I have been to see a plant-hire firm that hires machines to demolition contractors. They want a remote-controlled demolition robot: a tracked machine with an arm and a hydraulic breaker, driven by radio from a safe distance. They would take 150 a year.

It works inside old buildings.
- It must drive through doors with 800 mm clear width, and stand no more than 1.4 m high when folded, for the van.
- It must set up and work in a corridor 2 m wide.
- With breaker it may weigh 1,130 kg at most, because of weak floors.
- It carries tools up to 150 kg, bracket included, one at a time. The breaker is of the 250 J class.
- It must reach 3 m from its turning centre and strike 3.5 m above the floor.
- The arm turns all round without end, one turn in 12 s or less.
- It travels at 2 km/h or more and climbs 20° ramps.

Site supply is 400 V, three-phase, through an IEC 60309 32 A five-pole plug; the motor is limited to 11 kW. Their tools have 1/2 inch ISO 16028 couplings.

It works outdoors too, from -20 to 40 °C, in dust, rain and falling rubble, and breaks for an hour at a time. With the power off, no foot may sink faster than 1 mm a minute. A burst hose must not drop the arm. There must be a stop button on the machine and on the console; lost radio stops it, and releasing a stop starts nothing.

Hirers change tools on site, one person with hand tools. The firm's fitters want to reach valves and electrics without taking off turret or arm. It is craned from one hook and lashed with shackles.

We are a plate and welding shop. Our press cannot fold a channel deeper than it is wide, and at this number we take on no casting patterns or injection moulds.

## Design

**What the door leaves for the machine**

An 800 mm door leaves 780 mm for the machine. Two 180 mm rubber belts, 600 mm between centres, use all of it. Between them stands a chassis 370 mm wide inside. An 11 kW motor of this frame is 465 mm long, so it cannot lie across. It lies lengthwise, with the pump in front. The turret's plan reaches 388 mm from the slew axis, so its body turns within the tracks' width.

**Feet, because the tracks alone would tip**

Take the arm stretched sideways with a 150 kg tool, its centre 2.95 m out. About the tracks' outer edge, tool and outer arms make 150 × 2.56 + 60 × 1.66 + 69 × 0.76 = 536 kg m. The rest of the machine, about 1,010 kg, holds back only 394. Wider tracks would not pass the door, so four legs fold out. With feet 705 mm from the centre the sums are about 450 against 710, a margin of about 1.6. The front feet stand only 658 mm ahead of the slew axis; with the arm stretched forward the sums are about 460 against 665, a margin of about 1.4. Nothing yet stops the arm from reaching out with the feet up: sensors must keep it folded until all four bear, and hold them down until it is folded again. That need is missed; the sensors' kind, places, wiring and inputs on the boards are to be worked out.

Each leg's cylinder has a 63 mm bore and runs inside the hollow leg under a hinged shield. At 18 MPa it pushes with 56 kN. With levers of 70 and 443 mm that gives 8.9 kN at the foot, against an estimated worst load of 8 kN.

**An arm that reaches far and folds low**

The arm has three parts, 700, 1,170 and 822 mm long, and the chisel's tip lies 935 mm from the last pivot. With arm 1 at 60° and arm 2 at 10°, the rest level, it reaches 155 + 350 + 1,152 + 822 + 932 = 3,410 mm.

I could mount the lift cylinder on arm 1, working arm 2 by its 86 mm tail. The stretched arm's 4.9 kN m would then need 57 kN, all that a 75 mm cylinder pulls at 18 MPa. Instead both lower cylinders stand on the turret and hold arm 2 together. In that pose the lift cylinder needs about 29 kN. My estimate for its worst pose is 45 kN.

The elbow cylinder has levers of 155 and 157 mm at its ends of travel, so it gives at least 8.7 kN m against 2.1 needed. Two rockers and a link swing the tool through 178°. With the arm stretched that gives about 4.9 kN m against 0.7, less toward the ends.

Pivots are 35 mm pins of 42CrMo4 in bronze bushes. Split sleeves lock each pin in its fork. The reach cylinder's 69 kN on a 35 × 60 mm bush is 33 MPa.

**Turning without end**

Slew cylinders would stop short of a full turn. A ball slewing ring with 92 teeth and a 17-tooth pinion turns on. A swivel on the axis passes the oil, and a slip ring the 24 V supply and the signals. The stretched arm has about 1,650 kg m². Stopping it from 36°/s in one second takes 1,040 N m; the drive is rated at 2,000. Its spring brake holds 500 × 92/17 = 2,700 N m.

**One motor, one pump**

The breaker needs oil anyway, so electric drives for arm and tracks would only add weight. A 28 cm³ pump at 1,460 rpm gives 41 L/min. A regulator holds it to 70 N m, which is 10.7 kW. Lower valves serve tracks, legs and slew; upper ones in the turret serve arm and tool. Each track's 700 N m on a 149 mm radius gives 4.7 kN. Two give 9.4 kN, against 4.3 kN of grade force at 20°.

**Keeping the load up when the oil stops**

A valve spool alone leaks too much: 1 cm³/min on a leg's 31.2 cm² already lowers the foot by 2 mm/min. So each leg cylinder carries a lock valve on a welded port block, with a steel tube to the rod side. No hose lies between valve and cylinder. The arm's counterbalance valves sit on the upper bank, under the turret cover. A burst valve in each port of the arm's cylinders guards the hoses between.

The leg valves relieve at 280 bar. That gives 28 × 68 / 10 = 190 MPa of hoop stress in a 5 mm wall of S355.

**Plate boxes, bored after welding**

At 150 a year, chassis, legs, turret and arms are laser-cut S355, most of them welded into boxes. Pivot bosses are turned. Pin bores are opened and reamed or bored after welding, which takes out distortion. The track beams and legs are too deep for the press, so each is two angles welded together along the middle. The slewing ring sits between machined seats.

Covers are 4 mm PC-ABS, vacuum-formed with 3° draft. Injection moulds are ruled out, and steel covers would add weight. The hood and turret cover split into halves that come off to the sides with the arm in place. Each hood half has three screws.

Motor, pump, valves, cooler, slewing ring, track drives, belts and breaker are bought.

**Hoses, cables and the stop circuit**

Hoses rise beside arm 1 in sliding clamps and loop round its top joint, where the slack lies. The site cable's pull goes to a lug under the rear housing; a swinging holder carries only a slack loop. A two-channel safety relay drops both contactors and the valve supply. It closes again only on a start command.

**Building and mending it**

The welded chassis gets tracks, then outriggers, motor, pump and tank, electrics, slewing ring and turret. The arm, hoses and breaker follow, and the split covers go on last. A 256 × 344 mm hatch in the floor opens the way to pump and coupling. To draw the pump, the cooler comes out and the motor slides back, but the turret stays. The tool hangs on a hook and is drawn tight by a wedge with a slope of 1 in 25, held by a spring clip.

**Against the hire firm's list**

- Door: met, 780 mm, but only 10 mm a side.
- Folded height: met, about 1.3 m on the tracks with the breaker on; the foot of the tilt cylinder stands highest. With both lower cylinders shut, elbow joint, foot and guard, less the height under the tracks, make at most 1,248 + 103 + 53 - 84 = 1,320 mm, against 1,400.
- Corridor: met, 1,560 mm over the feet and about 1,725 while they swing.
- Mass: missed. The pieces add up to 1,274 kg without oil, 13% over; chassis, tracks, power unit and electrics are 710 of it. These 144 kg and the oil's weight must come off chassis and bought parts. That leaves a forward margin of 866 × 0.658 / 460 = 1.2, so the front feet may have to move forward.
- Tool of 150 kg: met by calculation for lift and elbow; tilt at its ends is to be tested, and the reach cylinder's worst load worked out.
- Reach: met, 3,410 mm. Height: met; arm 1 leaning back by 10°, arms 2 and 3 at 54° and the breaker plumb give 3,950 mm.
- Slew: met, 10 s a turn. Travel: met, 2.5 km/h. Ramp: met for pull; grip is to be tested, and the folded machine's balance on the slope calculated before release.
- Supply, motor power, breaker and tool couplings: met, with a 400 V, 32 A five-pole IEC 60309 inlet, 11 kW, 250 J and 1/2 inch ISO 16028.
- An hour's breaking at 40 °C: to be tested. The cooler sheds 6 kW with the oil at 80 °C. Up to 10.7 kW goes in at the shaft; whether blows and bare surfaces take the other 4.7 must be worked out first.
- Cold, dust, rain and rubble: seals, guards and shields are there; to be tested.
- Sinking feet: to be tested. A seat leak of 0.3 cm³/min would mean 0.6 mm/min.
- Burst hose: missed. The burst valves shut only above 45 L/min. A split hose that leaks less lets the arm sink, at worst faster than it normally moves. The counterbalance valves must go onto the arm's cylinders, like the legs' lock valves; room for them is to be worked out, and a burst tested.
- Stops: met in the machine's circuit, to be proved on each machine. A receiver alone would leave the operator without a stop in his hands, so the console is bought with it as one set. Its latching button opens both of the receiver's stop relays, one in each channel; so does lost radio.
- Tool change by one person: to be tested.
- Fitters' access: met for valves and electrics as drawn, under covers that come off, and leg shields that swing up, with turret and arm in place; to be checked again for the arm's valves on their cylinders. The machine must stand on its tracks before a leg's lock valve comes off, and the arm must rest on the floor before one of its own does.
- Crane and lashing: a 3.15 t ring and four 30 mm eyes are there; how level the machine hangs is to be tested.

Three trade-offs remain. At the relief pressures I estimate up to 310 MPa in the rockers; that needs strain gauges. S355 would leave a margin of only 355 / 310 = 1.15, so they are cut from S690 plate, 12 mm thick, whose yield is 690 / 310 = 2.2 times that stress. Fatigue at their bores and cut edges is not in that figure and has yet to be calculated. At full curl the rockers clear the hitch by about 3 mm. That stays open until tolerances and bush wear are added up; if they use it up, the hitch plates must be cut back. No position sensors are planned beyond those against tipping, so the operator's eye closes the loop.

**Too heavy, and free to tip**

The model below still lacks the tipping sensors, the weight cut and the valves on the arm's cylinders. All three hold up its release.

design.py (build123d, millimetres) builds the pieces and their assembly, and ends with product, the parts list, where each made piece names the folder of its shop programs. Part 1 of 5:

FILE: design.py
"""Remote-controlled demolition robot of the one-tonne class, on its outriggers, with a hydraulic breaker.

x is the machine's left, y its rear, z up; the slew axis stands on the origin.
Arm, turret and track plates are drawn in a side plane (X forward, Y up, Z across), leg plates in a cross plane (X outward, Y up).
"""
import cmath
import math
from contextlib import contextmanager
from functools import cache

from build123d import *


# ---- Pose (degrees; the arm's links from the level)
SLEW, ARM1_ANGLE, ARM2_ANGLE, ARM3_ANGLE, TOOL_ANGLE = -28, 110, 3.5, -42, 11

# ---- What the cylinders' strokes give, in degrees from that pose
ARM1_RANGE, ARM2_RANGE, ARM3_RANGE, TOOL_RANGE, LEG_RANGE = (-63.5, 27), (-28, 93), (-48, 47.5), (-96.5, 82), (-1, 115)

# ---- Pivots
PIN_D, PIN_PLAY, BUSH_D, BOSS_D, LEG_BOSS_D, COLLAR_D, COLLAR_T = 35, 0.05, 42, 64, 56, 62, 8
BOSS_BUSH, EYE_BUSH, PIN_THREAD = 30, 60, 28  # lengths of the bronze bushes and of the thread in a pin
BUSH_PRESS, BUSH_BORE, DUST_SEAL, SEAL_SQUEEZE = 0.05, 35.06, 4, 0.7  # the bore is E6 as delivered and closes by 0.04, which leaves 0.07 on the pin
CAP_D, CAP_T, FLUSH_CAP_D, FLUSH_CAP_T, WASHER_T = 50, 6, 42, 5, 5
CAP_NOSE = (34.5, 2.5)  # it follows the sleeve into the bore, so the rim stands 3 clear of a fork that is welded to 2 over all
PIN_SHORT, PIN_GUARD, PIN_TURRET, PIN_ARM, PIN_LEG, PIN_HITCH = 100, 122, 127, 131, 159, 195  # between the caps' noses, which bear on the sleeves
PIN_FLUSH, PIN_ROCKER = 118.6, 137
SLEEVE_L, SLEEVE_TIP, SLEEVE_TAPER, SLEEVE_DRAW, SLEEVE_PRESS = 11, 0.4, 12, 2, 0.04  # split sleeves on the pin's coned ends lock it in its fork with 320 N m
NARROW, WIDE, ROCKER_BOSS, LEG_BOSS = 74, 92, 111, 129  # lengths of eyes and bosses

# ---- Arm: pins on the turret, then on each link from its own pivot
ARM_FOOT, REACH_FOOT, LIFT_FOOT = (155, 720), (268, 716), (-50, 720)
CHEEK_TAIL, CHEEK_TOE = -210, 15  # each cheek stands on the slew ring at both ends
ARM1, ARM2, ARM2_TOP, ARM3_TOP, ARM1_WEB_T, HORN_T = 700, 1170, 42, 30, 6, 4
ARM1_BACK = [(-6, BOSS_D / 2), (290, BOSS_D / 2), (600, -10), (ARM1 - BOSS_D / 2, -10)]  # back and web close the box on both bosses: 2,000 N m shear their welds by 55 MPa
TAIL_PIN, REACH_PIN, ELBOW_FOOT = (-85, 15), (265, -72), (445, -90)
TILT_FOOT, HEEL_PIN, ROCKER_PIN, TOOL_PIN = (8, 103), (150, -178), (715, 0), (822, 5)
ROCKER, ROCKER_ROD, LINK, HITCH_PIN, TOOL_POINT = 278, (185, 59), 200, (183, -49), (95, -48)
ARM_T, ARM2_T, WEB_T, ARM_IN, FORK_IN, CHEEK_IN = 8, 10, 12, 76, 94, 96
ROCKER_T, ROCKER_IN, HITCH_T, LINK_T, HEEL_COLLAR_T = 12, 112, 20, 25, 15
GUARD_T, GUARD_R, GUARD_LOW, GUARD_HIGH, GUARD_OUTER, GUARD_SCREW, SADDLE_T = 3, 6, 40, 45, 50, 14, 20
ROD_SADDLES, ROD_GUARD_SCREWS, BLOCKS, BLOCK_FROM_MOUTH = (-23, 23), (8, 48), (-27, 27), 70  # across, along, across, along
SLIDE_PAD, SLIDE_PAD_AT, PAD_WEAR, PAD_SINK = (28, 74, 6.8), 425, 1.5, 16.44  # the rod guard slides on it
STUB_D, STUB_L, SEAT_PLAY = 56, 30, 0.2
WEDGE_AT, WEDGE_LEAN, WEDGE_L, WEDGE_W, WEDGE_TIP, WEDGE_TAPER = (95, -24), -15, 244, 40, 17.5, 25  # the middle of its flat top; a taper of 1 in 25 locks itself
WEDGE_DRAW, SILL, SEAT_T, CLIP_WIRE = 2, 32, 25, 4  # room over the wedge in the hitch, and depth of its seat
BRACKET_IN, BRACKET_T, BRACKET_FACE = 168, 12, -130
CLIP_AT = ((WEDGE_L - BRACKET_IN - CLIP_WIRE) / 2 - BRACKET_T - 0.2, 10)
CLIP_HOLES, CLIP_STEP = 9, 4  # the clip takes the hole next to the cheek: 16 of travel each way make up for 0.6 of error or wear
BREAKER_AT, BREAKER_FLANGE, BREAKER_L, CHISEL_D, CHISEL_OUT, CHISEL_IN, CHISEL_STROKE = 80, 22, 668, 50, 122, 200, 25  # the short chisel reaches 3,440 out and 3,980 up
BREAKER_BOLTS = [(i * x, j * y) for x, y in ((118, 55), (62, 112)) for i in (1, -1) for j in (1, -1)]
BREAKER_PORTS, BREAKER_DRAIN, HOSE_SLOT = [(15, 112), (15, -112)], (-60, -40), 34
ARM_HOSE, COUPLING_STUD, UNION_DEPTH, UNION_L = 16, 36, 18, 92
COUPLING_AT, COUPLINGS, CLAMP_AT, CLAMP_WAYS = 830, [(90, -8), (90, -62)], (300, -6), {-37: ARM_HOSE, -18: ARM_HOSE, 20: 22, 46: 22}
BRACKET_FOOT, FOOT_WINDOW = (120, 64, 5), (66, 28)  # the coupling brackets' feet on the sides of arm 2
TWIN_AT = (540, 0)
LIFTING_AT = 400  # on the back of arm 2, over the folded machine's middle

# ---- Cylinders: bore, stroke and length between the pins when shut
CYLINDERS = {"Reach": (70, 315, 552), "Lift": (75, 142, 628), "Arm": (63, 345, 540), "Leg": (63, 195, 373)}
ROD_D, BARREL_WALL, EYE_FLAT, END_SPIGOT = 40, 5, 25, 13
END_T = {75: 7, 70: 32, 63: 7}  # by bore; the reach cylinder's lifts its port over the turret's cheek
EYE_NECK, ROD_BEVEL = (35, 54), 6  # a rod eye's solid neck: length from the pin, width. The rod's bevel is filled by a MAG weld and covered by a 6 fillet: 900 mm2, 62 MPa
LIFT_EYE, LIFT_EYE_BACK = 68, 23  # the lift rod's eye is relieved to pass between the sides of arm 1; its back, from so far behind the pin, fills the fork and keeps it central
WELD_VEE = (4, 2.5)  # depth and half width of the groove for the barrel's closing weld, which the spigot backs
PISTON_L, GLAND_IN, GLAND_HEAD, GLAND_THREAD, ROD_THREAD = 38, 42, 10, 16, 27
PORT_D, ELBOW_BORE, ELBOW_D, ELBOW_REACH = 11, 8.5, 23, 40  # 29 L/min pass the elbow at 8.5 m/s, and an arm's DN10 hose at 6.8
ELBOWS = {"Port elbow": 15, "Tall port elbow": 21}  # the outlet's axis over the barrel; the hose end's hexagon turns in 12.7
PORT_THREAD, PORT_PITCH, PORT_DEPTH, PORT_STUD, BURST_VALVE_L = 16.66, 1.337, 32, 12, 19  # G3/8, ISO 1179, tapped deep enough for the burst valve behind the stud
HOSE_ENDS, HOSE_END_L = {"Hose end DN10": (20, 8.5), "Hose end DN6": (15, 5)}, 32  # ferrule and bore
PORT_TURNS = {"Reach": (-90, 15), "Lift": (-10, 10), "Arm": (27, -27), "Leg": (-30, 65)}  # round the barrel, to where there is room
THREAD_OVER, ROD_NECK, NECK_AT = 3, (24, 5), 2.6  # the gland's thread is this much over the bore, so that the seals pass it; the rod's neck is a round groove with an O-ring
CORE_OVER, LEAD_IN = 1.4, 2.3  # that thread runs out in its core, and a cone leads the seals into the bore
PRESSURE = 18  # MPa

# ---- Load holding: a lock valve on each leg cylinder, and a counterbalance valve on the valve section of each arm cylinder
LOCK_RELIEF, BALANCE_RELIEF = 280, 210  # bar
LOCK_VALVE, LOCK_PORTS, LOCK_SCREWS, LOCK_PLUG = (76, 44, 28), [(18, 0), (-18, 0)], [(30, 0), (-30, 0)], (19, 5)  # ports: piston side, rod side
BALANCE_VALVE, BALANCE_BORE, BALANCE_SCREWS, BALANCE_CAP = (88, 38, 36), 8, [(0, 12), (0, -12)], (22, 22)
VALVE_RING, VALVE_RING_SEAT, VALVE_SINK, VALVE_THREAD = (9, 1.5), 1.15, 6.4, 14  # O-rings and M6 screws on the flanges of both
VALVE_PIN, VALVE_PIN_HOLE, VALVE_PINS = (4, 3), (4.3, 5), [(7, 0), (-7, 0)]
PORT_BLOCK_TOP, PORT_BLOCK_SIDE, PORT_BLOCK_W, PORT_BLOCK_T = 50, 30, 80, 20  # top and side: over the barrel's axis
PORT_BLOCK_WAY, PORT_BLOCK_BLIND, PORT_BLOCK_CROSS = 6.5, 5.5, 5  # oil ways: one to the piston side, two that meet for the rod side
LOCK_INLETS = [(x, LOCK_VALVE[1] - PORT_BLOCK_T / 2, LOCK_VALVE[2] / 2) for x, _ in LOCK_PORTS]  # the valve overhangs its block toward the eye
TRANSFER_D, TRANSFER_BORE, TRANSFER_SOCKET, TRANSFER_START = 10, 6, (10.2, 5), (LOCK_PORTS[1][0], 41)  # tube EN 10305-4 from the block to the rod side
TRANSFER_LEAD, TRANSFER_BEND, TRANSFER_R = 25, 30, 25  # two bends take it aside, clear of the leg's back

# ---- Outriggers
HOUSING_Y, HOUSING_T, HOUSING_BOTTOM, HOUSING_TOP, NECK_T = (-658, 750), 12, 310, 480, 25
LEG_PIN, LEG_CYLINDER_PIN, FOOT_PIN, SHIELD_PIN = (262, 305), (226, 415), (692, 92), (112, 462)
LEG_KNEE, LEG_SLOPE, LEG_BACK, LEG_IN, LEG_T, LEG_R = (482, 322), -37.5, 358, 130, 6, 14
LEG_BELLY = (330, 226), (630, 55)
SHIELD_TOP, SHIELD_START, SHIELD_L, SHIELD_IN, SHIELD_T, SHIELD_R, SHIELD_AXLE = 492, 135, 282, 144, 4, 8, 134
FOOT_X, FOOT_SIZE, FOOT_T, PAD_T = 705, (150, 164), 12, 25
PAD_PLATE, PAD_SCREWS = (138, 152, 5), [(x, y) for x in (-45, 45) for y in (-38, 38)]  # the pad is vulcanised to this plate, and changed with it
HOUSING_BOLTS, HOSE_WAY, HOSE_WAY_D = [(x, z) for x in (-70, 70) for z in (335, 380, 425)], (0, 380), 64
DOWEL_D, DOWELS = 20, [(x, HOSE_WAY[1]) for x in (-105, 105)]  # they carry the twist from one loaded foot

# ---- Tracks
TRACK_X, TRACK_Z, TRACK_W, TRACK_PITCH, TRACK_LINKS, SPROCKET_TEETH = 300, 252, 180, 72, 35, 13
BELT_IN, BELT_OUT, LUG_H, SPROCKET_AT, IDLER_AT, IDLER_T = 135, 153, 15, (-442, TRACK_Z), (350, TRACK_Z), 25
BEAM_IN, BEAM_T, BEAM_R, BEAM_WEB, BEAM_BOTTOM, BEAM_END = 146, 6, 14, 325, 155, -258
ROLLER_D, AXLE_L, IDLER_SLACK = 116, 145, 40
ROLLERS = [(x, TRACK_Z - BELT_IN + ROLLER_D / 2) for x in (72, -48, -168)]
HATCH_AT, HATCH_SIZE, HATCH_SCREWS = (190, 252), (118, 104), (-48, 48)
TENSIONER_Z, TENSIONER_X, FORK_T = 278, (-60, 183), 12
DRIVE_CIRCLE, DRIVE_SPIGOT, SPROCKET_CIRCLE, HUB_D, SPROCKET_T = 160, 130, 176, 150, 20

# ---- Chassis and deck
WALL_IN, WALL_T, END_PLATE_T, FLOOR_Z, FLOOR_T = 370, 12, 15, 160, 10
WALL_X = WALL_IN / 2 + WALL_T
LASHING_D, LASHING_EAR, LASHING_OUT, LASHING_Z = 30, 34, 6, 240  # an eye at each corner takes a 3.25 t shackle, to lash or tow
BELLY_AT, BELLY_HOLE, BELLY_LAP, BELLY_T = (0, -122), (256, 344), 28, 6  # the way to pump, coupling, slew motor and their hoses
CHASSIS_Y = [y - math.copysign(FORK_IN / 2 + HOUSING_T + NECK_T + END_PLATE_T, y) for y in HOUSING_Y]
DECK_Z, DECK_T, RIM_Z, DECK_TOP, HOOD_TOP = 470, 5, 540, 655, 742
NOSE_Y, SEAM_Y, NOSE_R, COVER_T, DRAFT, WELL_D = -586, -30, 390, 4, 3, 660
BAND_R, BAND_T, BAND_ENDS, BAND_VENTS, VENT_SIZE, VENT_LEAN = 388, 4, (41, 50), (25, 29.5, 34, 38.5), (58, 11), 50
DECK_LUGS, TURRET_LUGS = [(265, -482), (381, -58), (381, -2), (380, 428)], [(285, -200), (218, 302), (60, 368), (125, -362), (372, 95)]
DECK_SCREW_Z, TURRET_SCREW_Z, LUG_T, COVER_HOLE, COVER_PLAY = 556, 687, 15, 12, 0.6  # the holes let a cover grow in the sun
PANEL_Y, PANEL_T, SHELF_Z, SHELF_T, POST_AT, POST_TOP, STOP_AT = 648, 5, 716, 8, (0, 546), 785, (-78, 488)
ENTRY_AT, RIB_T, RIBS_IN, BOND_AT = (62, 488), 6, 270, (255, 385)
HOOD_WINDOW, HOOD_SLOT, HOOD_DOOR = (556, 668), (274, 595), (270, 705)
HOOD_PANEL_Y, HOOD_PANEL = 505, [(20, 1.6, 204), (164, 4.3, 188), (177, 10.2, 186)]  # a raised panel on each side; from its foot up: height over the rim, depth behind it, length
SEAM, HOOD_NOTCH, HOOD_POSTS, HOOD_POST = 2, (196, 468, 584), [(120, 579), (-120, 579)], (16, 8, 10)  # hood and turret cover come off in halves, to the sides
POST_D, JOURNAL, HOLDER_SWING, HOLDER_STOP = 65, (22, 25), 20, (8, 25)  # the cable holder swings on a bush, as far as a dowel lets it

# ---- Slew ring and turret
RING_Z, RING_H, TOP_T, TURRET_T, CHEEK_T = 602, 48, 25, 15, 15
RING_BORE, RING_D, PILOT, RING_SEAT, SEAT_RING = 290, 440, 2, 378, (476, 356, 12)  # both rings sit on milled seats, centred by a pilot
LEDGE_TOP, LEDGE_STOCK = RING_Z + PILOT - TOP_T, 1  # both ledges are faced in one cut after welding, and stand so much over the walls
LEDGE_DOWEL, LEDGE_DOWEL_Y = (8, 32), (-188, 200)  # they take the slew torque off the screws
RING_DRAIN_D, RING_DRAIN_R, RING_DRAIN_ANGLES = 25, 126, (20, 160, 200, 340)  # water that gets into the ring falls past the pump and out through the floor
RING_MODULE, RING_TEETH, PINION_TEETH, PINION_W, INNER_CIRCLE, OUTER_CIRCLE = 5, 92, 17, 30, 322, 410
INNER_BOLTS, OUTER_BOLTS, ACCESS_D = 16, 14, 24  # the outer ones stand 12 clear of the cheeks' welds
BACKLASH, PINION_BORE, SPLINE, PINION_HUB = 0.3, 32, (8, 36, 6), (60, 16)  # splines ISO 14, 8 x 32 x 36
PINION_AT, PINION_Z = (0, -RING_MODULE * (RING_TEETH + PINION_TEETH) / 2), RING_Z + 4
SLEW_SPIGOT, SLEW_CIRCLE = 100, 125  # flange ISO 3019-2, 100 B4
TOP_Y, LEDGE, LEDGE_Y, LEDGE_SCREWS, COUNTERBORE = (-340, 255), 25, (-228, 250), (-210, -165, -115, 115, 170, 230), (20, 13)
SWIVEL_PORTS, SWIVEL_WINDOW, DRIVE_PIN_AT, DRIVE_PIN_D = [(-95, -24), (-95, 24)], (40, 92), (0, -105), 16  # the rotor floats: a pin in a slot turns it
TURRET_Z, TURRET_TOP, SLOT_W, SLOT_Y = RING_Z + RING_H - PILOT + SEAT_RING[2] + TURRET_T, 955, 196, (-352, 335)
UNION_Z = TURRET_Z + 6
HATCH_X, HATCH_Y, HATCH_TOP, HATCH_R, HATCH_GAP = 0.5, 130, 885, 70, 1.5
FLANK_X, FLANK_BLEND, FLANK_SILL = 324, 100, (750, 688)  # a flat on each side of the cover, over a sloping sill
LAMP_AT, LAMP_SIZE, LAMP_Z = (156, -196), (80, 84), 748

# ---- Power unit, tank, valves and electrics
SHAFT_Z, MOTOR_FACE, BELL_L, MOUNT_H, MOTOR_FLANGE = 327, 95, 130, 25, 215
MOTOR_FEET = [(x, y) for x in (-108, 108) for y in (89, 267)]  # IEC 132M, from the motor's face
TANK_Y, TANK_TOP, TANK_W, TANK_T, TANK_LID_T = (-515, -338), 535, 360, 3, 10
TANK_REAR, TANK_WELL, TANK_FLOOR, BAFFLE_X = -235, 124, 205, -25  # it reaches back on both sides of the slew motor, and holds 24 L
MANHOLE_AT, MANHOLE, TANK_COVER, TANK_COVER_T, TANK_GASKET = (0, -428), (284, 110), (336, 162), 10, (2, 1.6)  # the gasket as cut and as squeezed
PLUG_AT, PLUG_BOSS, FLOOR_DRAINS = (100, -280), (34, 16, 12), [(x, y) for x in (-160, 160) for y in (100, 490)]
TANK_SCREWS, FILTER_AT, FILLER_AT, SENSOR_AT, SUCTION_AT = [(x, y) for x in (-191, 191) for y in (-490, -360)], (-78, -428), (98, -418), (28, -445), (25, 300)
TANK_COVER_Z = TANK_TOP + TANK_LID_T + TANK_GASKET[1] + TANK_COVER_T
VALVE_PITCH, LOWER_VALVES, UPPER_VALVES = 40, (7, (-270, 212)), (6, (-183, 89))  # sections and place
LEAK_PLATE = 3  # the upper bank's section that only leads to the return
ARM_SECTIONS, SECTION_TOP, WORK_PORTS, WORK_STUD = (0, 1, 2, 4), 82, [(-20, 0), (20, 0)], (16, 14)  # reach, lift, tilt and elbow
COOLER_Z, COOLER_CORE, COOLER_FAN, COOLER_SCREWS = 590, 94, 136, [(x, z) for x in (-122, 122) for z in (-95, 95)]
COOLER_WINDOW, GRILLE, GRILLE_GAP, GRILLE_CELL, GRILLE_BAR = (252, 218), (266, 226, 3), 10, (60, 27), 3  # 87% of the core lies free
CABINET_AT, CABINET, CABINET_T, CABINET_SCREWS = (243, 548), (186, 178, 236), 2, [(x, y) for x in (-25, 75) for y in (-75, 75)]  # one on each side of the cooler
BOX, BOX_WALL, BOX_FLOOR, BOARD, BOARD_R, BOARD_T, BOARD_Z = (124, 176, 40), 6, 9, (96, 140), 3, 1.6, 15
BOARD_SCREWS = [(x, y) for x in (-43, 43) for y in (-65, 0, 65)]
SUPPLY_PLUGS, CAN_PLUG, RECEIVER_PLUG, COIL_X = [(-30, 62), (30, 62)], (-1, -63), (13.5, -63), 39.5
OIL_PLUG, PRESSURE_PLUG, THERMISTOR_PLUG = (-29.5, -63), (-14.2, -63), (28, -63)
COIL_ROWS = [side * (11 + 12.5 * k) for side in (1, -1) for k in range(4)[::-side]]
BOX_SCREWS = [(x, y) for x in (-55, 55) for y in (-81, 81)]
BOX_GLANDS, GLAND_Z, LOWER_BOX, UPPER_BOX, RECEIVER_AT = (-36, -12, 12, 36), 27, (265, 190), (205, 0), (170, 215)


# ---------------------------------------------------------------- outlines and folds
def turned(point, angle, origin=(0, 0)):
    z = complex(*origin) + complex(*point) * cmath.rect(1, math.radians(angle))
    return z.real, z.imag


def heading(a, b):
    return math.degrees(math.atan2(b[1] - a[1], b[0] - a[0]))


def meeting(a, from_a, b, from_b):
    """The point left of a to b that lies at the given distances from both."""
    d = math.dist(a, b)
    along = (from_a**2 - from_b**2 + d * d) / (2 * d)
    return turned((along, math.sqrt(from_a**2 - along**2)), heading(a, b), a)


def circle_of(diameter, count, start=0, centre=(0, 0)):
    return [turned((diameter / 2, 0), start + 360 * k / count, centre) for k in range(count)]


def wrapped(*lobes):
    """The outline that a taut band takes round lobes (x, y, r), anticlockwise; r < 0 is a hollow, no r a corner."""
    lobes = [(complex(*p[:2]), p[2] if len(p) > 2 else 0) for p in lobes]
    runs, edges = [], []
    for (a, ra), (b, rb) in zip(lobes, lobes[1:] + lobes[:1]):
        way = cmath.rect(1, cmath.phase(b - a) + math.asin(max(-1, min(1, (ra - rb) / abs(b - a)))))
        runs.append([Vector(z.real, z.imag) for z in (a - 1j * way * ra, b - 1j * way * rb, way)])
    for (start, end, way), (following, _, _) in zip(runs, runs[1:] + runs[:1]):
        edges.append(Edge.make_line(start, end))
        if (following - end).length > 1e-6:
            edges.append(Edge.make_tangent_arc(end, way, following))
    face = Face(Wire(edges))
    return face if face.normal_at().Z > 0 else -face


def cornered(*corners):
    """A polygon through corners (x, y) or (x, y, r), each rounded by its r."""
    lobes = []
    for before, here, after in zip(corners[-1:] + corners[:-1], corners, corners[1:] + corners[:1]):
        p, r = complex(*here[:2]), here[2] if len(here) > 2 else 0
        way = cmath.rect(1, cmath.phase(p - complex(*before[:2])))
        turn = cmath.phase((complex(*after[:2]) - p) / way)
        r = math.copysign(r, turn)
        centre = p - way * r * math.tan(turn / 2) + 1j * way * r
        lobes.append((centre.real, centre.imag, r))
    return wrapped(*lobes)


def both_sides(*half):
    """Corners or lobes of the right half, from the bottom up, followed by their mirror image."""
    return [*half, *[(-p[0], *p[1:]) for p in reversed(half) if p[0]]]


def bent(path, t, r):
    """The section of a strip t thick that lies left of the path, with inner bend radius r."""
    points = [complex(*p) for p in path]
    ways = [(b - a) / abs(b - a) for a, b in zip(points, points[1:])]
    right, left = [], []
    for p, way, onward in zip(points, ways[:1] + ways, ways + ways[-1:]):
        turn = cmath.phase(onward / way)
        q, bends = p + t * way * (1j - math.tan(turn / 2)), abs(turn) > 1e-6
        right.append((p.real, p.imag, bends * (r + t * (turn > 0))))
        left.append((q.real, q.imag, bends * (r + t * (turn < 0))))
    return cornered(*right, *reversed(left))


def flange(a, b, t, r, angle, length, ends=(0, 0)):
    """The bend and the flange on edge a to b of an anticlockwise blank (z 0 to t); ends: how far its tip is cut back at a and b."""
    span, way = math.dist(a, b), (Vector(*b) - Vector(*a)).normalized()
    out = Vector(way.Y, -way.X)
    hinge = Axis(Vector(*a, t + r if angle > 0 else -r), -way if angle > 0 else way)
    edge = Face(Wire.make_polygon([(*a, 0), (*b, 0), (*b, t), (*a, t)]))
    tip = [Vector(*a) + out * length + way * s for s in (ends[0], span - ends[1])]
    leaf = Solid.extrude(Face(Wire.make_polygon([Vector(*a), *tip, Vector(*b)])), (0, 0, t))
    return [Solid.revolve(edge, abs(angle), hinge), leaf.rotate(hinge, abs(angle))]


def drill(d, *centres, depth=None, on=Plane.XY):
    """Holes square to a plane of the piece that is being built: through, or so deep under that plane."""
    with BuildSketch(on) as holes:
        with Locations(*centres or [(0, 0)]):
            Circle(d / 2)
    extrude(holes.sketch, -(depth or 2000), both=not depth, mode=Mode.SUBTRACT)


def studs(d, height, *centres, on=Plane.XY):
    """Round bosses that stand on a plane of the piece that is being built."""
    with BuildSketch(on) as circles:
        with Locations(*centres or [(0, 0)]):
            Circle(d / 2)
    extrude(circles.sketch, height)


def block(x, y, z, r=0, mode=Mode.ADD):
    """A block between the limits x, y and z, with upright edges rounded by r."""
    plan = cornered((x[0], y[0], r), (x[1], y[0], r), (x[1], y[1], r), (x[0], y[1], r))
    extrude(Plane.XY.offset(z[0]) * plan, z[1] - z[0], mode=mode)


def spin(*profile, mode=Mode.ADD):
    """A body of revolution about Z through corners (radius, z)."""
    revolve(Plane.XZ * cornered(*profile), Axis.Z, mode=mode)


def oblong(length, width, r=0, centre=(0, 0)):
    return cornered(*[(centre[0] + i * length / 2, centre[1] + j * width / 2, r) for i, j in ((-1, -1), (1, -1), (1, 1), (-1, 1))])


def plate(outline, t, *holes):
    """A flat piece, z 0 to t; holes: (diameter, centre, centre, ...)."""
    with BuildPart() as piece:
        extrude(outline, t)
        for d, *centres in holes:
            drill(d, *centres)
    return piece.part


def strip(path, t, r, width):
    """A bent strip, centred across Z."""
    with BuildPart() as piece:
        extrude(bent(path, t, r), width / 2, both=True)
    return piece.part


def channel(span, web, inside, t, r, *side, at=Location()):
    """A folded channel along X that opens toward -Y: the web's inner face lies at Y = web over span;
    side: the corners of both flanges, from the span's start round to its end."""
    half, root = inside / 2, web - r
    section = Plane.ZY.offset(-span[0]) * (bent([(-half, root - 1), (-half, web), (half, web), (half, root - 1)], t, r) & oblong(400, 100, 0, (0, root + 50)))
    extrude(at * section, -(span[1] - span[0]))
    for z in (half, -half - t):
        extrude(at * Pos(0, 0, z) * cornered((span[0], root), *side, (span[1], root)), t)


def sleeve(outer, inner, length, lead=0.5):
    with BuildPart() as piece:
        studs(outer, length)
        drill(inner)
        if lead:
            chamfer(piece.edges().filter_by(GeomType.CIRCLE), lead)
    return piece.part


# ---------------------------------------------------------------- covers
def oval(*arcs, inset=0):
    """A plan of tangent arcs, symmetric about y. arcs: the y of the nose, then (radius, angle turned) along the left side; the last one closes it."""
    nose, *arcs = arcs
    p, angle, edges = complex(0, nose + inset), 0, []
    for radius, turn in arcs + [(None, 180 - sum(a[1] for a in arcs))]:
        r = radius - inset if radius else p.real / math.sin(math.radians(angle))
        centre = p + cmath.rect(r, math.radians(angle + 90))
        points = [centre + cmath.rect(r, math.radians(angle - 90 + turn * k / 2)) for k in range(3)]
        edges += [Edge.make_three_point_arc(*[(side * q.real, q.imag) for q in points]) for side in (1, -1)]
        p, angle = points[2], angle + turn
    face = Face(Wire(edges)).clean()
    return face if face.normal_at().Z > 0 else -face


def deck_plan(inset=0):
    return oval(NOSE_Y, (NOSE_R, 46), (130, 17), (650, 19), (1450, 7.5), (30000, 1.26), (45, 87.74), inset=inset)


def turret_plan(inset=0):
    return oval(-388, (310, 38), (395, 52), (455, 42), (175, 22), inset=inset)


def skin(plan, rim, roof, shoulder, inset):
    """A drafted body over the plan, from the rim up to the roof, with a rounded shoulder."""
    with BuildPart() as body:
        extrude(Plane.XY.offset(rim) * plan, 300, taper=DRAFT)
        add(roof, mode=Mode.INTERSECT)
        tops = [f for f in body.faces() if f.normal_at().Z > 0.1]
        walls = [e for f in body.faces() if f not in tops for e in f.edges()]
        fillet([e for f in tops for e in f.edges() if e in walls], shoulder - inset)
    return body.part


def under(path, inset, floor):
    """The area from floor up to a path of corners (x, y, r) that runs toward +x, less a skin of the given thickness."""
    points, corners = [complex(*p[:2]) for p in path], []
    ways = [(b - a) / abs(b - a) for a, b in zip(points, points[1:])]
    for p, given, way, onward in zip(points, path, ways[:1] + ways, ways + ways[-1:]):
        turn = cmath.phase(onward / way)
        q = p - inset * way * (1j - math.tan(turn / 2))
        corners.append((q.real, q.imag, given[2] + math.copysign(inset, turn) if len(given) > 2 else 0))
    return cornered((corners[0][0], floor), (corners[-1][0], floor), *reversed(corners))


@cache
def nose_body(inset=0):
    crown = under([(0, DECK_TOP), (390, DECK_TOP, 60), (900, 468)], inset, 300)
    return skin(deck_plan(inset), RIM_Z, Solid.revolve(Plane.XZ * crown, 180, Axis((0, 0, 0), (0, 0, -1))), 22, inset)


@cache
def hood_body(inset=0):
    step = under([(0, DECK_TOP), (745, DECK_TOP, 14), (780, HOOD_TOP, 45), (1200, HOOD_TOP - 12)], inset, 300)
    with BuildPart() as body:
        add(skin(deck_plan(inset), RIM_Z, Pos(0, -325) * Solid.revolve(Plane.XZ * step, 180, Axis.Z), 22, inset))
        for side in (1, -1):
            rim = on_rim(deck_plan(inset), (side * NOSE_R, HOOD_PANEL_Y), RIM_Z - inset / 5)
            loft([rim * Pos(-20 - behind, 0, height) * oblong(40, length - 2 * inset, 10 - inset) for height, behind, length in HOOD_PANEL], ruled=True)
    return body.part


@cache
def turret_body(inset=0):
    crown = 1400
    ridge = under([(-440, 660), (-45, TURRET_TOP, 380), (270, TURRET_TOP, 400), (480, 925)], inset, TURRET_TOP - crown + 100)
    axis = Axis((0, 0, TURRET_TOP - crown), (0, 1, 0))
    sill = under([(-FLANK_X - 20, FLANK_SILL[1]), (20 - FLANK_X, FLANK_SILL[0]), (FLANK_X - 20, FLANK_SILL[0]), (FLANK_X + 20, FLANK_SILL[1])], inset, TURRET_Z)
    waist = (turret_plan(inset) & oblong(2 * (FLANK_X - inset), 900)).face()
    waist = waist.fillet_2d(FLANK_BLEND - inset, waist.vertices().group_by(lambda corner: round(abs(corner.X), 3))[-1])
    with BuildPart() as body:
        extrude(Plane.XY.offset(TURRET_Z + 1) * turret_plan(inset + COVER_PLAY / 2), 80, taper=DRAFT)
        extrude(Plane.XZ * sill, 160, both=True, mode=Mode.INTERSECT)
        add(skin(waist, TURRET_Z + 1, Solid.revolve((Plane.YZ * ridge).rotate(axis, -40), 80, axis), 40, inset))
    return body.part


def on_rim(plan, near, z):
    """The place on a cover's rim that is nearest to a point, X outward."""
    wire = plan.outer_wire()
    point = wire.closest_points(Vertex(*near, 0))[0]
    along = wire.tangent_at(point)
    out = Vector(along.Y, -along.X)
    return Plane((point.X, point.Y, z), out if out.dot(point) > 0 else -out, (0, 0, 1)).location


def cover_screw(rim, height):
    """Where a screw bears on a cover's drafted wall, Z outward."""
    return rim * Pos(-height * math.tan(math.radians(DRAFT)), 0, height) * Rot(0, 90 - DRAFT, 0)


DECK_RIMS = [on_rim(deck_plan(), (side * x, y), RIM_Z) for x, y in DECK_LUGS for side in (1, -1)]
TURRET_RIMS = [on_rim(turret_plan(), (side * x, y), TURRET_Z + 1) for x, y in TURRET_LUGS for side in (1, -1)]
del TURRET_RIMS[-2]  # the last one stands beside the hatch only
DECK_SCREWS = [cover_screw(rim, DECK_SCREW_Z - RIM_Z) for rim in DECK_RIMS]
TURRET_SCREWS = [cover_screw(rim, TURRET_SCREW_Z - TURRET_Z - 1) for rim in TURRET_RIMS]
TURRET_OPENINGS = [oblong(SLOT_W, SLOT_Y[1] - SLOT_Y[0], 60, (0, sum(SLOT_Y) / 2)),
                   *[oblong(LAMP_SIZE[0] + 4, LAMP_SIZE[1] + 4, 22, (side * LAMP_AT[0], LAMP_AT[1])) for side in (1, -1)]]
HATCH_BEHIND = Plane.XZ.offset(-400) * cornered((-250, TURRET_Z - 20), (HATCH_X + 20, TURRET_Z - 20), (HATCH_X + 20, HATCH_TOP), (-250, HATCH_TOP))
HATCH_SLOT = Plane.YZ.offset(-150) * oblong(20, 90, 9, (275, 800))
HOOD_SIDE_OPENINGS = [Plane.YZ.offset(350) * window for window in (oblong(54, 66, 7, HOOD_WINDOW), oblong(22, 48, 10, HOOD_SLOT))]
HOOD_TOP_OPENING = oblong(HOOD_NOTCH[0], HOOD_NOTCH[2] - HOOD_NOTCH[1], 12, (0, sum(HOOD_NOTCH[1:]) / 2))
HOOD_SCREWS = [Pos(*at, SHELF_Z + SHELF_T + HOOD_POST[2] + COVER_T + COVER_PLAY) for at in HOOD_POSTS]
HOOD_REAR_OPENING = Plane.XZ.offset(-700) * oblong(HOOD_DOOR[0], 220, 20, (0, HOOD_DOOR[1] - 110))


def hollow(body, screws):
    add(body())
    add(body(COVER_T), mode=Mode.SUBTRACT)
    for at in screws:
        drill(COVER_HOLE, depth=12, on=Plane(at).offset(3))


def make_nose_cover():
    with BuildPart() as cover:
        hollow(nose_body, DECK_SCREWS[:4])
        block((-500, 500), (SEAM_Y, 100), (RIM_Z - 1, HOOD_TOP), mode=Mode.SUBTRACT)
        drill(WELL_D)
    return cover.part


def keep_side(side):
    block(sorted((side * SEAM / 2, -side * 500)), (-700, 700), (RIM_Z - 1, TURRET_TOP + 10), mode=Mode.SUBTRACT)


def rear_hood(side):
    with BuildPart() as hood:
        hollow(hood_body, (DECK_SCREWS[4:] + HOOD_SCREWS)[side < 0::2])
        keep_side(side)
        block((-500, 500), (NOSE_Y, SEAM_Y + 4), (RIM_Z - 1, HOOD_TOP), mode=Mode.SUBTRACT)
        drill(WELL_D)
        extrude(HOOD_TOP_OPENING, HOOD_TOP + 10, mode=Mode.SUBTRACT)
        for opening in HOOD_SIDE_OPENINGS * (side > 0):
            extrude(opening, 50, mode=Mode.SUBTRACT)
        extrude(HOOD_REAR_OPENING, 60, mode=Mode.SUBTRACT)
    return hood.part


def make_rear_hood():
    return rear_hood(1)


def make_right_rear_hood():
    return rear_hood(-1)


def hatch_outline(inset=0, r=HATCH_R, rear=400):
    """Seen from the side; the hatch wraps round to the middle of the cover's back."""
    front, top = HATCH_Y + inset, HATCH_TOP - inset
    return Plane.YZ.offset(HATCH_X - inset) * cornered((front, TURRET_Z - 20), (rear, TURRET_Z - 20), (rear, top), (front, top, r - inset))


def make_turret_hatch():
    with BuildPart() as hatch:
        hollow(turret_body, TURRET_SCREWS[3:6:2])
        extrude(hatch_outline(HATCH_GAP), -400, mode=Mode.INTERSECT)
        extrude(HATCH_SLOT, -200, mode=Mode.SUBTRACT)
    return hatch.part


def turret_cover(side):
    with BuildPart() as cover:
        hollow(turret_body, [at for at in TURRET_SCREWS if side * at.position.X > 0])
        keep_side(side)
        if side < 0:
            extrude(hatch_outline(rear=290), -400, mode=Mode.SUBTRACT)
            extrude(HATCH_BEHIND, 200, mode=Mode.SUBTRACT)
        for opening in (TURRET_OPENINGS[0], TURRET_OPENINGS[side]):
            extrude(opening, TURRET_TOP + 10, mode=Mode.SUBTRACT)
    return cover.part


def make_turret_cover():
    return turret_cover(1)


def make_right_turret_cover():
    return turret_cover(-1)


def cover_lug(*corners, height):
    """A lug in a plane square to the rim (X outward, Y up from the rim), tapped M8 in its drafted edge."""
    with BuildPart() as lug:
        extrude(cornered(*corners), LUG_T)
        drill(8, depth=COVER_T + 19, on=Plane(Pos(0, 0, LUG_T / 2) * Rot(-90, 0, 0) * cover_screw(Location(), height)))
    return lug.part


def lug_edge(height):
    return -COVER_T - COVER_PLAY - height * math.tan(math.radians(DRAFT)), height


def make_deck_lug():
    foot = DECK_Z - RIM_Z
    return cover_lug((-85, foot), (-60, foot), (-22, 4, 8), lug_edge(4), lug_edge(28), (-38, 28, 8), (-85, foot + 20, 8), height=DECK_SCREW_Z - RIM_Z)


def make_turret_lug():
    return cover_lug((-30, -1), lug_edge(-1), lug_edge(20), (-30, 20, 5), height=TURRET_SCREW_Z - TURRET_Z - 1)


# ---------------------------------------------------------------- chassis and deck
def make_chassis_wall():
    front, rear, top = -CHASSIS_Y[0], -CHASSIS_Y[1], LEDGE_TOP - LEDGE_STOCK
    low, high, tip = LASHING_Z - LASHING_EAR, LASHING_Z + LASHING_EAR, LASHING_OUT + LASHING_EAR
    outline = cornered((rear, high, 4), (rear - tip, high, 32), (rear - tip, low, 32), (-595, low, 30), (-552, FLOOR_Z - 10, 40),
                       (348, FLOOR_Z - 10, 40), (440, low, 30), (front + tip, low, 32), (front + tip, high, 32), (front, high, 4), (front, DECK_Z - 15), (-TANK_Y[0], DECK_Z - 15, 8), (-TANK_Y[0], TANK_TOP),
                       (-TOP_Y[0] - 13, TANK_TOP, 6), (-TOP_Y[0] - 13, top), (-TOP_Y[1], top), (-TOP_Y[1] - 30, DECK_Z, 20), (rear, DECK_Z))
    with BuildPart() as wall:
        extrude(outline, WALL_T)
        drill(DRIVE_SPIGOT + 0.5, SPROCKET_AT)
        drill(LASHING_D, (front + LASHING_OUT, LASHING_Z), (rear - LASHING_OUT, LASHING_Z))
        drill(13.5, *circle_of(DRIVE_CIRCLE, 6, 0, SPROCKET_AT))
        extrude(oblong(400, 74, 30, (-20, 513)), WALL_T, mode=Mode.SUBTRACT)  # for hoses and loom
        drill(6, *[(-y, -WALL_T / 2) for _, y in TANK_SCREWS[:2]], depth=14, on=Plane(Pos(0, TANK_TOP) * Rot(-90, 0, 0)))
    return wall.part


BELLY_SCREWS = [(i * (BELLY_HOLE[0] + BELLY_LAP) / 2, BELLY_AT[1] + j * (BELLY_HOLE[1] + BELLY_LAP) / 2) for i in (-1, 0, 1) for j in (-1, 0, 1) if i or j]


def make_belly_hatch():
    return plate(oblong(*[size + 2 * BELLY_LAP for size in BELLY_HOLE], 14, BELLY_AT), BELLY_T, (9, *BELLY_SCREWS), (50, PLUG_AT))

def make_chassis_floor():
    with BuildPart() as floor:
        extrude(bent([(-CHASSIS_Y[1], 288), (-545, FLOOR_Z), (345, FLOOR_Z), (-CHASSIS_Y[0], 292)], FLOOR_T, 25), WALL_IN / 2, both=True)
        drill(10, *[(-MOTOR_FACE - y, x) for x, y in MOTOR_FEET], on=Plane.XZ)
        for d, centres in ((25, FLOOR_DRAINS), (8, BELLY_SCREWS)):
            drill(d, *[(-y, -x) for x, y in centres], on=Plane.XZ)
        extrude(Plane.XZ.offset(-FLOOR_Z) * oblong(*BELLY_HOLE[::-1], 30, (-BELLY_AT[1], 0)), -FLOOR_T, mode=Mode.SUBTRACT)
    return floor.part


def make_chassis_end():
    return plate(cornered(*both_sides((WALL_X, 280, 6), (WALL_X, DECK_Z - 20, 6))), END_PLATE_T, (17.5, *HOUSING_BOLTS), (DOWEL_D, *DOWELS), (HOSE_WAY_D, HOSE_WAY))


def make_ledge(milled=True):
    return plate(oblong(LEDGE, LEDGE_Y[1] - LEDGE_Y[0], 0, (0, sum(LEDGE_Y) / 2)), LEDGE - LEDGE_STOCK * milled, (12, *[(0, y) for y in LEDGE_SCREWS]), (LEDGE_DOWEL[0], *[(0, y) for y in LEDGE_DOWEL_Y]))


TOP_SCREWS, TOP_DOWELS = [[(side * (WALL_IN - LEDGE) / 2, y) for side in (1, -1) for y in row] for row in (LEDGE_SCREWS, LEDGE_DOWEL_Y)]
SLEW_MOTOR_SCREWS, SWIVEL_FOOT_SCREWS = circle_of(SLEW_CIRCLE, 4, 45), [turned((72, 0), SLEW + a) for a in (60, 120, 240, 300)]
OUTER_SCREWS, JIG_HOLES = circle_of(OUTER_CIRCLE, OUTER_BOLTS, 90), circle_of((RING_D + SEAT_RING[0]) / 2, 4, 45)


def make_ring_plate(milled=True):
    with BuildPart() as piece:
        extrude(oblong(2 * WALL_X, TOP_Y[1] - TOP_Y[0], 10, (0, sum(TOP_Y) / 2)), TOP_T)
        drill(13.5, *TOP_SCREWS)
        drill(12, *circle_of(INNER_CIRCLE, INNER_BOLTS))
        drill(10, *SWIVEL_FOOT_SCREWS, *moved(SLEW_MOTOR_SCREWS, PINION_AT))
        drill(105)
        drill(LEDGE_DOWEL[0], *TOP_DOWELS)
        drill(RING_DRAIN_D, *[turned((RING_DRAIN_R, 0), angle) for angle in RING_DRAIN_ANGLES])
        drill(SLEW_SPIGOT, PINION_AT)
        if milled:
            spin((RING_BORE / 2 - 0.05, TOP_T - PILOT), (RING_SEAT / 2, TOP_T - PILOT), (RING_SEAT / 2, TOP_T), (RING_BORE / 2 - 0.05, TOP_T), mode=Mode.SUBTRACT)
            drill(COUNTERBORE[0], *TOP_SCREWS, depth=COUNTERBORE[1], on=Plane.XY.offset(TOP_T))
    return piece.part


def valve_feet(sections):
    return [(x, y * (sections * VALVE_PITCH / 2 + 52)) for x in (-25, 25) for y in (-1, 1)]


def moved(points, by):
    return [(x + by[0], y + by[1]) for x, y in points]


def on_side(points, side):
    return [(side * x, y) for x, y in points]


CABINET_NUTS = moved(CABINET_SCREWS, CABINET_AT)
DECK_NUTS = {1: {8: CABINET_NUTS, 6: moved(BOX_SCREWS, LOWER_BOX)}, -1: {8: on_side(CABINET_NUTS, -1) + moved(valve_feet(LOWER_VALVES[0]), LOWER_VALVES[1])}}


def deck_wing(side):
    """The deck over one track; its three flanges lean out to the covers' rim."""
    edge = [(259, -432), (327, -214), (339, -40), (338, CHASSIS_Y[1])]
    with BuildPart() as wing:
        extrude(cornered((WALL_X, CHASSIS_Y[1]), (WALL_X, -540), (232, -540), *edge), DECK_T)
        with BuildSketch() as outside_band:
            add(oblong(400, 150, 0, (200, -550)))
            with Locations((0, NOSE_Y + NOSE_R)):
                Circle(BAND_R - BAND_T - 0.15, mode=Mode.SUBTRACT)
        extrude(outside_band.sketch, DECK_T, mode=Mode.SUBTRACT)
        for a, b, gaps, ends in zip(edge, edge[1:], ((1, 3), (3, 3), (3, 0)), ((0, -6), (-6, -3), (-3, 0))):
            add(flange(turned((gaps[0], 0), heading(a, b), a), turned((-gaps[1], 0), heading(a, b), b), DECK_T, 10, 68, 68, ends))
        if side < 0:
            mirror(about=Plane.YZ, mode=Mode.REPLACE)
        for d, centres in DECK_NUTS[side].items():
            drill(d + 1, *centres)
    return wing.part


def make_left_deck_wing():
    return deck_wing(1)


def make_right_deck_wing():
    return deck_wing(-1)


BAND_H, BAND_TIP, BAND_NOTCH = RIM_Z - 1 - DECK_Z + DECK_T, 5, (84, 16)


def make_nose_band():
    def facing(angle):
        return Plane(Rot(0, 0, angle) * Plane.XZ.offset(BAND_R - 30).location * Pos(0, BAND_H / 2))

    with BuildPart() as band:
        revolve((Plane.XZ * oblong(BAND_T, BAND_H, 0, (BAND_R - BAND_T / 2, BAND_H / 2))).rotate(Axis.Z, -90 - BAND_ENDS[1]), Axis.Z, 2 * BAND_ENDS[1])
        extrude(facing(0) * oblong(BAND_NOTCH[0], 2 * BAND_NOTCH[1], 4, (0, -BAND_H / 2)), 40, mode=Mode.SUBTRACT)
        slant = math.radians(BAND_ENDS[1] - BAND_ENDS[0]) * BAND_R / 2
        for side in (1, -1):
            corner = [(-side * slant, -BAND_H / 2), (side * (slant + BAND_TIP), -BAND_H / 2), (side * (slant + BAND_TIP), BAND_H / 2)]
            extrude(facing(side * sum(BAND_ENDS) / 2) * cornered(*corner), 40, mode=Mode.SUBTRACT)
            for angle in BAND_VENTS:
                extrude(facing(side * angle) * oblong(*VENT_SIZE, 5).rotate(Axis.Z, side * VENT_LEAN), 40, mode=Mode.SUBTRACT)
    return band.part


def cooler_window(ear=13):
    """It leaves an ear at each of the cooler's screws."""
    (x, z), (width, height) = COOLER_SCREWS[-1], COOLER_WINDOW
    return cornered(*both_sides((x - ear, -height / 2, 4), (x - ear, ear - z, 8), (width / 2, ear - z, 4), (width / 2, z - ear, 4), (x - ear, z - ear, 8), (x - ear, height / 2, 4)))


def make_rear_panel():
    outline = cornered(*both_sides((338, DECK_Z), (368, RIM_Z - 2, 3), (142, RIM_Z - 2, 10), (142, SHELF_Z)))
    return plate(outline - Pos(0, COOLER_Z) * cooler_window(), PANEL_T, (9, *moved(COOLER_SCREWS, (0, COOLER_Z))))


def make_cooler_grille():
    pitch = [size + GRILLE_BAR for size in GRILLE_CELL]
    with BuildPart() as grille:
        with BuildSketch():
            RectangleRounded(*GRILLE[:2], 18)
            with GridLocations(*pitch, 4, 5):
                RectangleRounded(*GRILLE_CELL, 3, mode=Mode.SUBTRACT)
            with GridLocations(pitch[0] - 6, 6 * pitch[1], 4, 2):
                RectangleRounded(GRILLE_CELL[0] - 6, GRILLE_CELL[1], 3, mode=Mode.SUBTRACT)
        extrude(amount=GRILLE[2])
        drill(9, *COOLER_SCREWS)
    return grille.part


def make_panel_rib():
    end, panel = -CHASSIS_Y[1], PANEL_T - PANEL_Y
    return plate(cornered((end, 400), (end + 20, 400, 5), (panel + 50, DECK_Z, 20), (panel + 50, SHELF_Z), (panel, SHELF_Z), (panel, DECK_Z - 5, 3), (end, DECK_Z - 5)), RIB_T)


def make_shelf():
    return plate(cornered(*both_sides((108, HOOD_NOTCH[1] - 3, 12), (142, 560, 20), (142, PANEL_Y - 2))), SHELF_T, (22.3, STOP_AT), (25.3, ENTRY_AT), (9, *HOOD_POSTS))


def make_hood_post():
    with BuildPart() as post:
        studs(HOOD_POST[0], HOOD_POST[2])
        chamfer(post.edges().filter_by(GeomType.CIRCLE), 1)
        drill(HOOD_POST[1])
    return post.part


HOLDER_L, HOLDER_DROP, HOLDER_T, INLET_SCREWS = 330, -68, 12, (100, 160)
ANCHOR_T, ANCHOR_EYE, GRIP_DROP, GRIP_EYE, GRIP = 15, (20, -35), -30, 14, (250, 360)  # the stocking hangs under the rear housing, and the holder carries a slack loop only
JOURNAL_L = HOLDER_T + 0.5


def make_cable_post():
    r, neck, shoulder = POST_D / 2, (JOURNAL[0] - PIN_PLAY) / 2, POST_TOP - SHELF_Z - SHELF_T
    top = shoulder + JOURNAL_L
    with BuildPart() as post:
        spin((0, 0), (r - 1, 0), (r, 1), (r, shoulder - 1), (r - 1, shoulder), (neck, shoulder), (neck, top - 0.5), (neck - 0.5, top), (0, top))
        drill(12, depth=PIN_THREAD, on=Plane.XY.offset(top))
        drill(HOLDER_STOP[0], (0, -HOLDER_STOP[1]), depth=14, on=Plane.XY.offset(shoulder))
    return post.part


def make_cable_holder():
    d, reach = HOLDER_STOP
    with BuildPart() as holder:
        extrude(bent([(0, 0), (HOLDER_L, 0), turned((180, 0), HOLDER_DROP, (HOLDER_L, 0))], HOLDER_T, 40), 20, both=True)
        studs(POST_D, -HOLDER_T, on=Plane.XZ)
        drill(JOURNAL[1], on=Plane.XZ)
        notch = wrapped(*[(*turned((-r, 0), side * HOLDER_SWING), d / 2) for r, side in ((reach, -1), (POST_D, -1), (POST_D, 1), (reach, 1))])
        extrude(Plane.XZ * notch, -HOLDER_T, mode=Mode.SUBTRACT)
        drop = Plane(Pos(HOLDER_L, 0) * Rot(0, 0, HOLDER_DROP) * Plane.XZ.location)
        drill(9, *[(x, 0) for x in INLET_SCREWS], depth=HOLDER_T, on=drop)
    return holder.part


def make_cable_anchor():
    return plate(wrapped((-40, 0), (*ANCHOR_EYE, 20), (40, 0)), ANCHOR_T, (12, ANCHOR_EYE))


TANK_PATH = [(-TANK_REAR, TANK_FLOOR), (350, TANK_FLOOR), (-TANK_Y[0], 307), (-TANK_Y[0], TANK_TOP)]
FILTER_SCREWS, SUCTION_TUBE, DRAIN_TUBE, SUCTION_L, BEAD, DRAIN_AT = [(-52, 0), (52, 0)], (32, 25), (19, 14), 35, 1.25, (147, 370)
HOSE_WALL = 4  # of the low-pressure hoses, DN32 and DN19, that go over the tank's stubs
MANHOLE_SCREWS = moved([(x, y) for x in (-155, -52, 52, 155) for y in (-68, 68)] + [(-155, 0), (155, 0)], MANHOLE_AT)


def make_tank_shell():
    with BuildPart() as shell:
        extrude(bent(TANK_PATH, TANK_T, 6), TANK_W / 2 - TANK_T, both=True)
        drill(PLUG_BOSS[1] + 2, (-PLUG_AT[1], -PLUG_AT[0]), on=Plane.XZ)
        block((0, -TANK_Y[1] - 2), (TANK_FLOOR, TANK_FLOOR + TANK_T), (2 - TANK_WELL / 2, TANK_WELL / 2 - 2), mode=Mode.SUBTRACT)  # a hand reaches the suction clip from below
    return shell.part


def make_tank_back():
    with BuildPart() as back:
        plan = bent(both_sides((TANK_W / 2 - TANK_T, TANK_REAR), (TANK_WELL / 2, TANK_REAR), (TANK_WELL / 2, TANK_Y[1])), TANK_T, 6)
        extrude(Plane.XY.offset(TANK_TOP) * plan, TANK_FLOOR + TANK_T - TANK_TOP)
        drill(SUCTION_TUBE[1], SUCTION_AT, on=Plane.XZ)
        drill(DRAIN_TUBE[1], DRAIN_AT, on=Plane.XZ)
    return back.part


def make_tank_side():
    return plate(cornered((-TANK_REAR, TANK_TOP), TANK_PATH[0], (*TANK_PATH[1], 9), (*TANK_PATH[2], 9), TANK_PATH[3]), TANK_T)


def make_tank_baffle():
    """The returning oil goes round its front edge, and sheds its air, before it reaches the pump."""
    foot = [turned((x, TANK_T), heading(*TANK_PATH[1:3]), TANK_PATH[1]) for x in (12, 135)]
    return plate(cornered((TANK_T - TANK_Y[1], TANK_FLOOR + 22), *foot, (foot[1][0], TANK_TOP - 15, 10), (TANK_T - TANK_Y[1], TANK_TOP - 15)), TANK_T)


def stub(outer, inner):
    """Beaded, for a hose and its clip."""
    r = outer / 2
    with BuildPart() as piece:
        spin((inner / 2, 0), (r, 0), (r, SUCTION_L - 8), (r + BEAD, SUCTION_L - 7), (r + BEAD, SUCTION_L - 5), (r - 1, SUCTION_L), (inner / 2, SUCTION_L))
    return piece.part


def make_drain_stub():
    return stub(*DRAIN_TUBE)


def make_suction_stub():
    return stub(*SUCTION_TUBE)


def make_plug_boss():
    return sleeve(*PLUG_BOSS, 0)


def make_tank_lid():
    well, rear = TANK_Y[1] + 2, TANK_REAR + 2
    outline = cornered(*both_sides((WALL_X + 7, TANK_Y[0] - 2, 12), (WALL_X + 7, well, 8), (TANK_W / 2 + 2, well, 4), (TANK_W / 2 + 2, rear, 4), (TANK_WELL / 2 - 2, rear, 10), (TANK_WELL / 2 - 2, well, 4)))
    return plate(outline - oblong(*MANHOLE, 20, MANHOLE_AT), TANK_LID_T, (6.6, *TANK_SCREWS), (6, *MANHOLE_SCREWS))


def make_tank_gasket():
    return plate(oblong(*TANK_COVER, 14, MANHOLE_AT) - oblong(*MANHOLE, 20, MANHOLE_AT), TANK_GASKET[0], (6.6, *MANHOLE_SCREWS))


def make_tank_cover():
    return plate(oblong(*TANK_COVER, 14, MANHOLE_AT), TANK_COVER_T, (6.6, *MANHOLE_SCREWS), (72, FILTER_AT), (8, *moved(FILTER_SCREWS, FILTER_AT)), (24, FILLER_AT), (20, SENSOR_AT))


# ---------------------------------------------------------------- tracks
def beam_half(keep):
    """The beam is too deep to fold in one: two angles are welded along its top."""
    with BuildPart() as beam:
        channel((BEAM_END, 385), BEAM_WEB, BEAM_IN, BEAM_T, BEAM_R, (BEAM_END, BEAM_BOTTOM), (130, BEAM_BOTTOM, 20), (165, 182, 20), (370, 182, 20), (415, 229, 20), (415, 288, 10))
        extrude(Plane.XZ.offset(-BEAM_WEB - 10) * oblong(400, 36, 8, (390, 0)), 15, mode=Mode.SUBTRACT)
        extrude(oblong(66, 56, 10, (HATCH_AT[0], HATCH_AT[1] + 4)), 100, both=True, mode=Mode.SUBTRACT)
        drill(6, *[(HATCH_AT[0] + x, HATCH_AT[1]) for x in HATCH_SCREWS])
        drill(13, *ROLLERS)
        split(bisect_by=Plane.XY, keep=keep)
    return beam.part


def make_left_beam_half():
    return beam_half(Keep.BOTTOM)


def make_right_beam_half():
    return beam_half(Keep.TOP)


def make_beam_end():
    return plate(cornered(*both_sides((BEAM_IN / 2 + 10, BEAM_BOTTOM, 5), (BEAM_IN / 2 + 10, BEAM_WEB + 10, 20))), 10)


def make_beam_bulkhead():
    return plate(cornered(*both_sides((BEAM_IN / 2, 240), (BEAM_IN / 2, BEAM_WEB - 16), (BEAM_IN / 2 - 16, BEAM_WEB))), FORK_T, (17.5, (0, TENSIONER_Z)))


BEAM_GAP = TRACK_X - BEAM_IN / 2 - BEAM_T - WALL_X


def make_beam_rib():
    return plate(oblong(BEAM_GAP, 110), 20)


def make_beam_hatch():
    return plate(oblong(*HATCH_SIZE, 14), 4, (6.6, *[(x, 0) for x in HATCH_SCREWS]))


def make_idler_guide():
    slot, back = PIN_D / 2 + 0.5, -PIN_D / 2 - IDLER_SLACK
    return plate(cornered((back - 25, -45, 5), (45, -45, 5), (45, -slot, 3), (back, -slot, 12), (back, slot, 12), (45, slot, 3), (45, 45, 5), (back - 25, 45, 5)), FORK_T)


def make_idler_fork_plate():
    back, high = TENSIONER_X[1] + FORK_T - IDLER_AT[0], TENSIONER_Z - TRACK_Z
    return plate(wrapped((back, high + 32), (back, high - 32), (0, 0, 34)), FORK_T, (PIN_D + 0.3, (0, 0)))


def make_idler_fork_base():
    return plate(oblong(FORK_IN + 2 * FORK_T + 2, 80, 4), FORK_T, (17.5, (0, 0)))


def make_idler():
    with BuildPart() as idler:
        studs(2 * BELT_IN, IDLER_T)
        drill(BOSS_D + 0.3)
        drill(44, *circle_of(160, 6))
    return idler.part


def make_idler_axle():
    with BuildPart() as axle:
        studs(PIN_D - PIN_PLAY, AXLE_L)
        chamfer(axle.edges().filter_by(GeomType.CIRCLE), 1)
    return axle.part


def make_roller_axle():
    with BuildPart() as axle:
        studs(PIN_D - PIN_PLAY, BEAM_IN)
        chamfer(axle.edges().filter_by(GeomType.CIRCLE), 1)
        drill(13)
    return axle.part


ROLLER_L, ROLLER_TREAD, ROLLER_WAIST = 144, 34, 66


def make_track_roller():
    bore, rim, waist, far = BUSH_D / 2, ROLLER_D / 2, ROLLER_WAIST / 2, ROLLER_L - ROLLER_TREAD
    with BuildPart() as roller:
        spin((bore + 0.5, 0), (rim - 2, 0), (rim, 2), (rim, ROLLER_TREAD), (waist, ROLLER_TREAD), (waist, far), (rim, far), (rim, ROLLER_L - 2), (rim - 2, ROLLER_L),
             (bore + 0.5, ROLLER_L), (bore, ROLLER_L - 0.5), (bore, 0.5))
    return roller.part


def make_sprocket():
    with BuildPart() as sprocket:
        with BuildSketch() as wheel:
            Circle(BELT_IN)
            with PolarLocations(0, SPROCKET_TEETH):
                add(cornered((BELT_IN - 5, -19), (BELT_OUT - 1, -8, 5), (BELT_OUT - 1, 8, 5), (BELT_IN - 5, 19)))
        extrude(wheel.sketch, SPROCKET_T)
        drill(HUB_D + 0.5)
        drill(11, *circle_of(SPROCKET_CIRCLE, 8))
    return sprocket.part


# ---------------------------------------------------------------- outriggers
def housing_plate(*holes):
    outline = wrapped(*both_sides((70, -96, -400), (*LEG_PIN, 42), (*LEG_CYLINDER_PIN, 46), (190, HOUSING_TOP - 30, 30)))
    return plate(outline, HOUSING_T, (LEG_BOSS_D + 0.3, *both_sides(LEG_PIN)), (PIN_D, *both_sides(LEG_CYLINDER_PIN)), (20.3, *both_sides(SHIELD_PIN)), *holes)


def make_outer_housing_plate():
    return housing_plate()


def make_inner_housing_plate():
    return housing_plate((HOSE_WAY_D, HOSE_WAY))


def make_housing_neck():
    return plate(wrapped(*both_sides((83, 325, 12), (*DOWELS[1], 24), (83, 435, 12))), NECK_T, (16, *HOUSING_BOLTS), (DOWEL_D, *DOWELS), (HOSE_WAY_D, HOSE_WAY))


def make_housing_web():
    return plate(oblong(180, FORK_IN), HOUSING_T)


def make_housing_doubler():
    return plate(cornered(*both_sides((95, 324, 25), (118, 440, 15))), 4)


LEG_FRAME = Pos(*LEG_KNEE) * Rot(0, 0, LEG_SLOPE)


def seen_from(origin, angle, *corners):
    return [(*turned((c[0] - origin[0], c[1] - origin[1]), -angle), *c[2:]) for c in corners]


def leg_half(keep):
    sole = PAD_T + FOOT_T
    side = seen_from(LEG_KNEE, LEG_SLOPE, (440, 318, 20), (330, 326, 60), (222, 358, 36), (216, 283, 40), (645, sole), (762, sole))
    with BuildPart() as leg:
        channel((0, LEG_BACK), 0, LEG_IN, LEG_T, LEG_R, *side)
        drill(PIN_D, *seen_from(LEG_KNEE, LEG_SLOPE, LEG_PIN, FOOT_PIN))
        split(bisect_by=Plane.XY, keep=keep)  # two angles, welded along the back and dressed flush
    return leg.part


def make_left_leg_half():
    return leg_half(Keep.BOTTOM)


def make_right_leg_half():
    return leg_half(Keep.TOP)
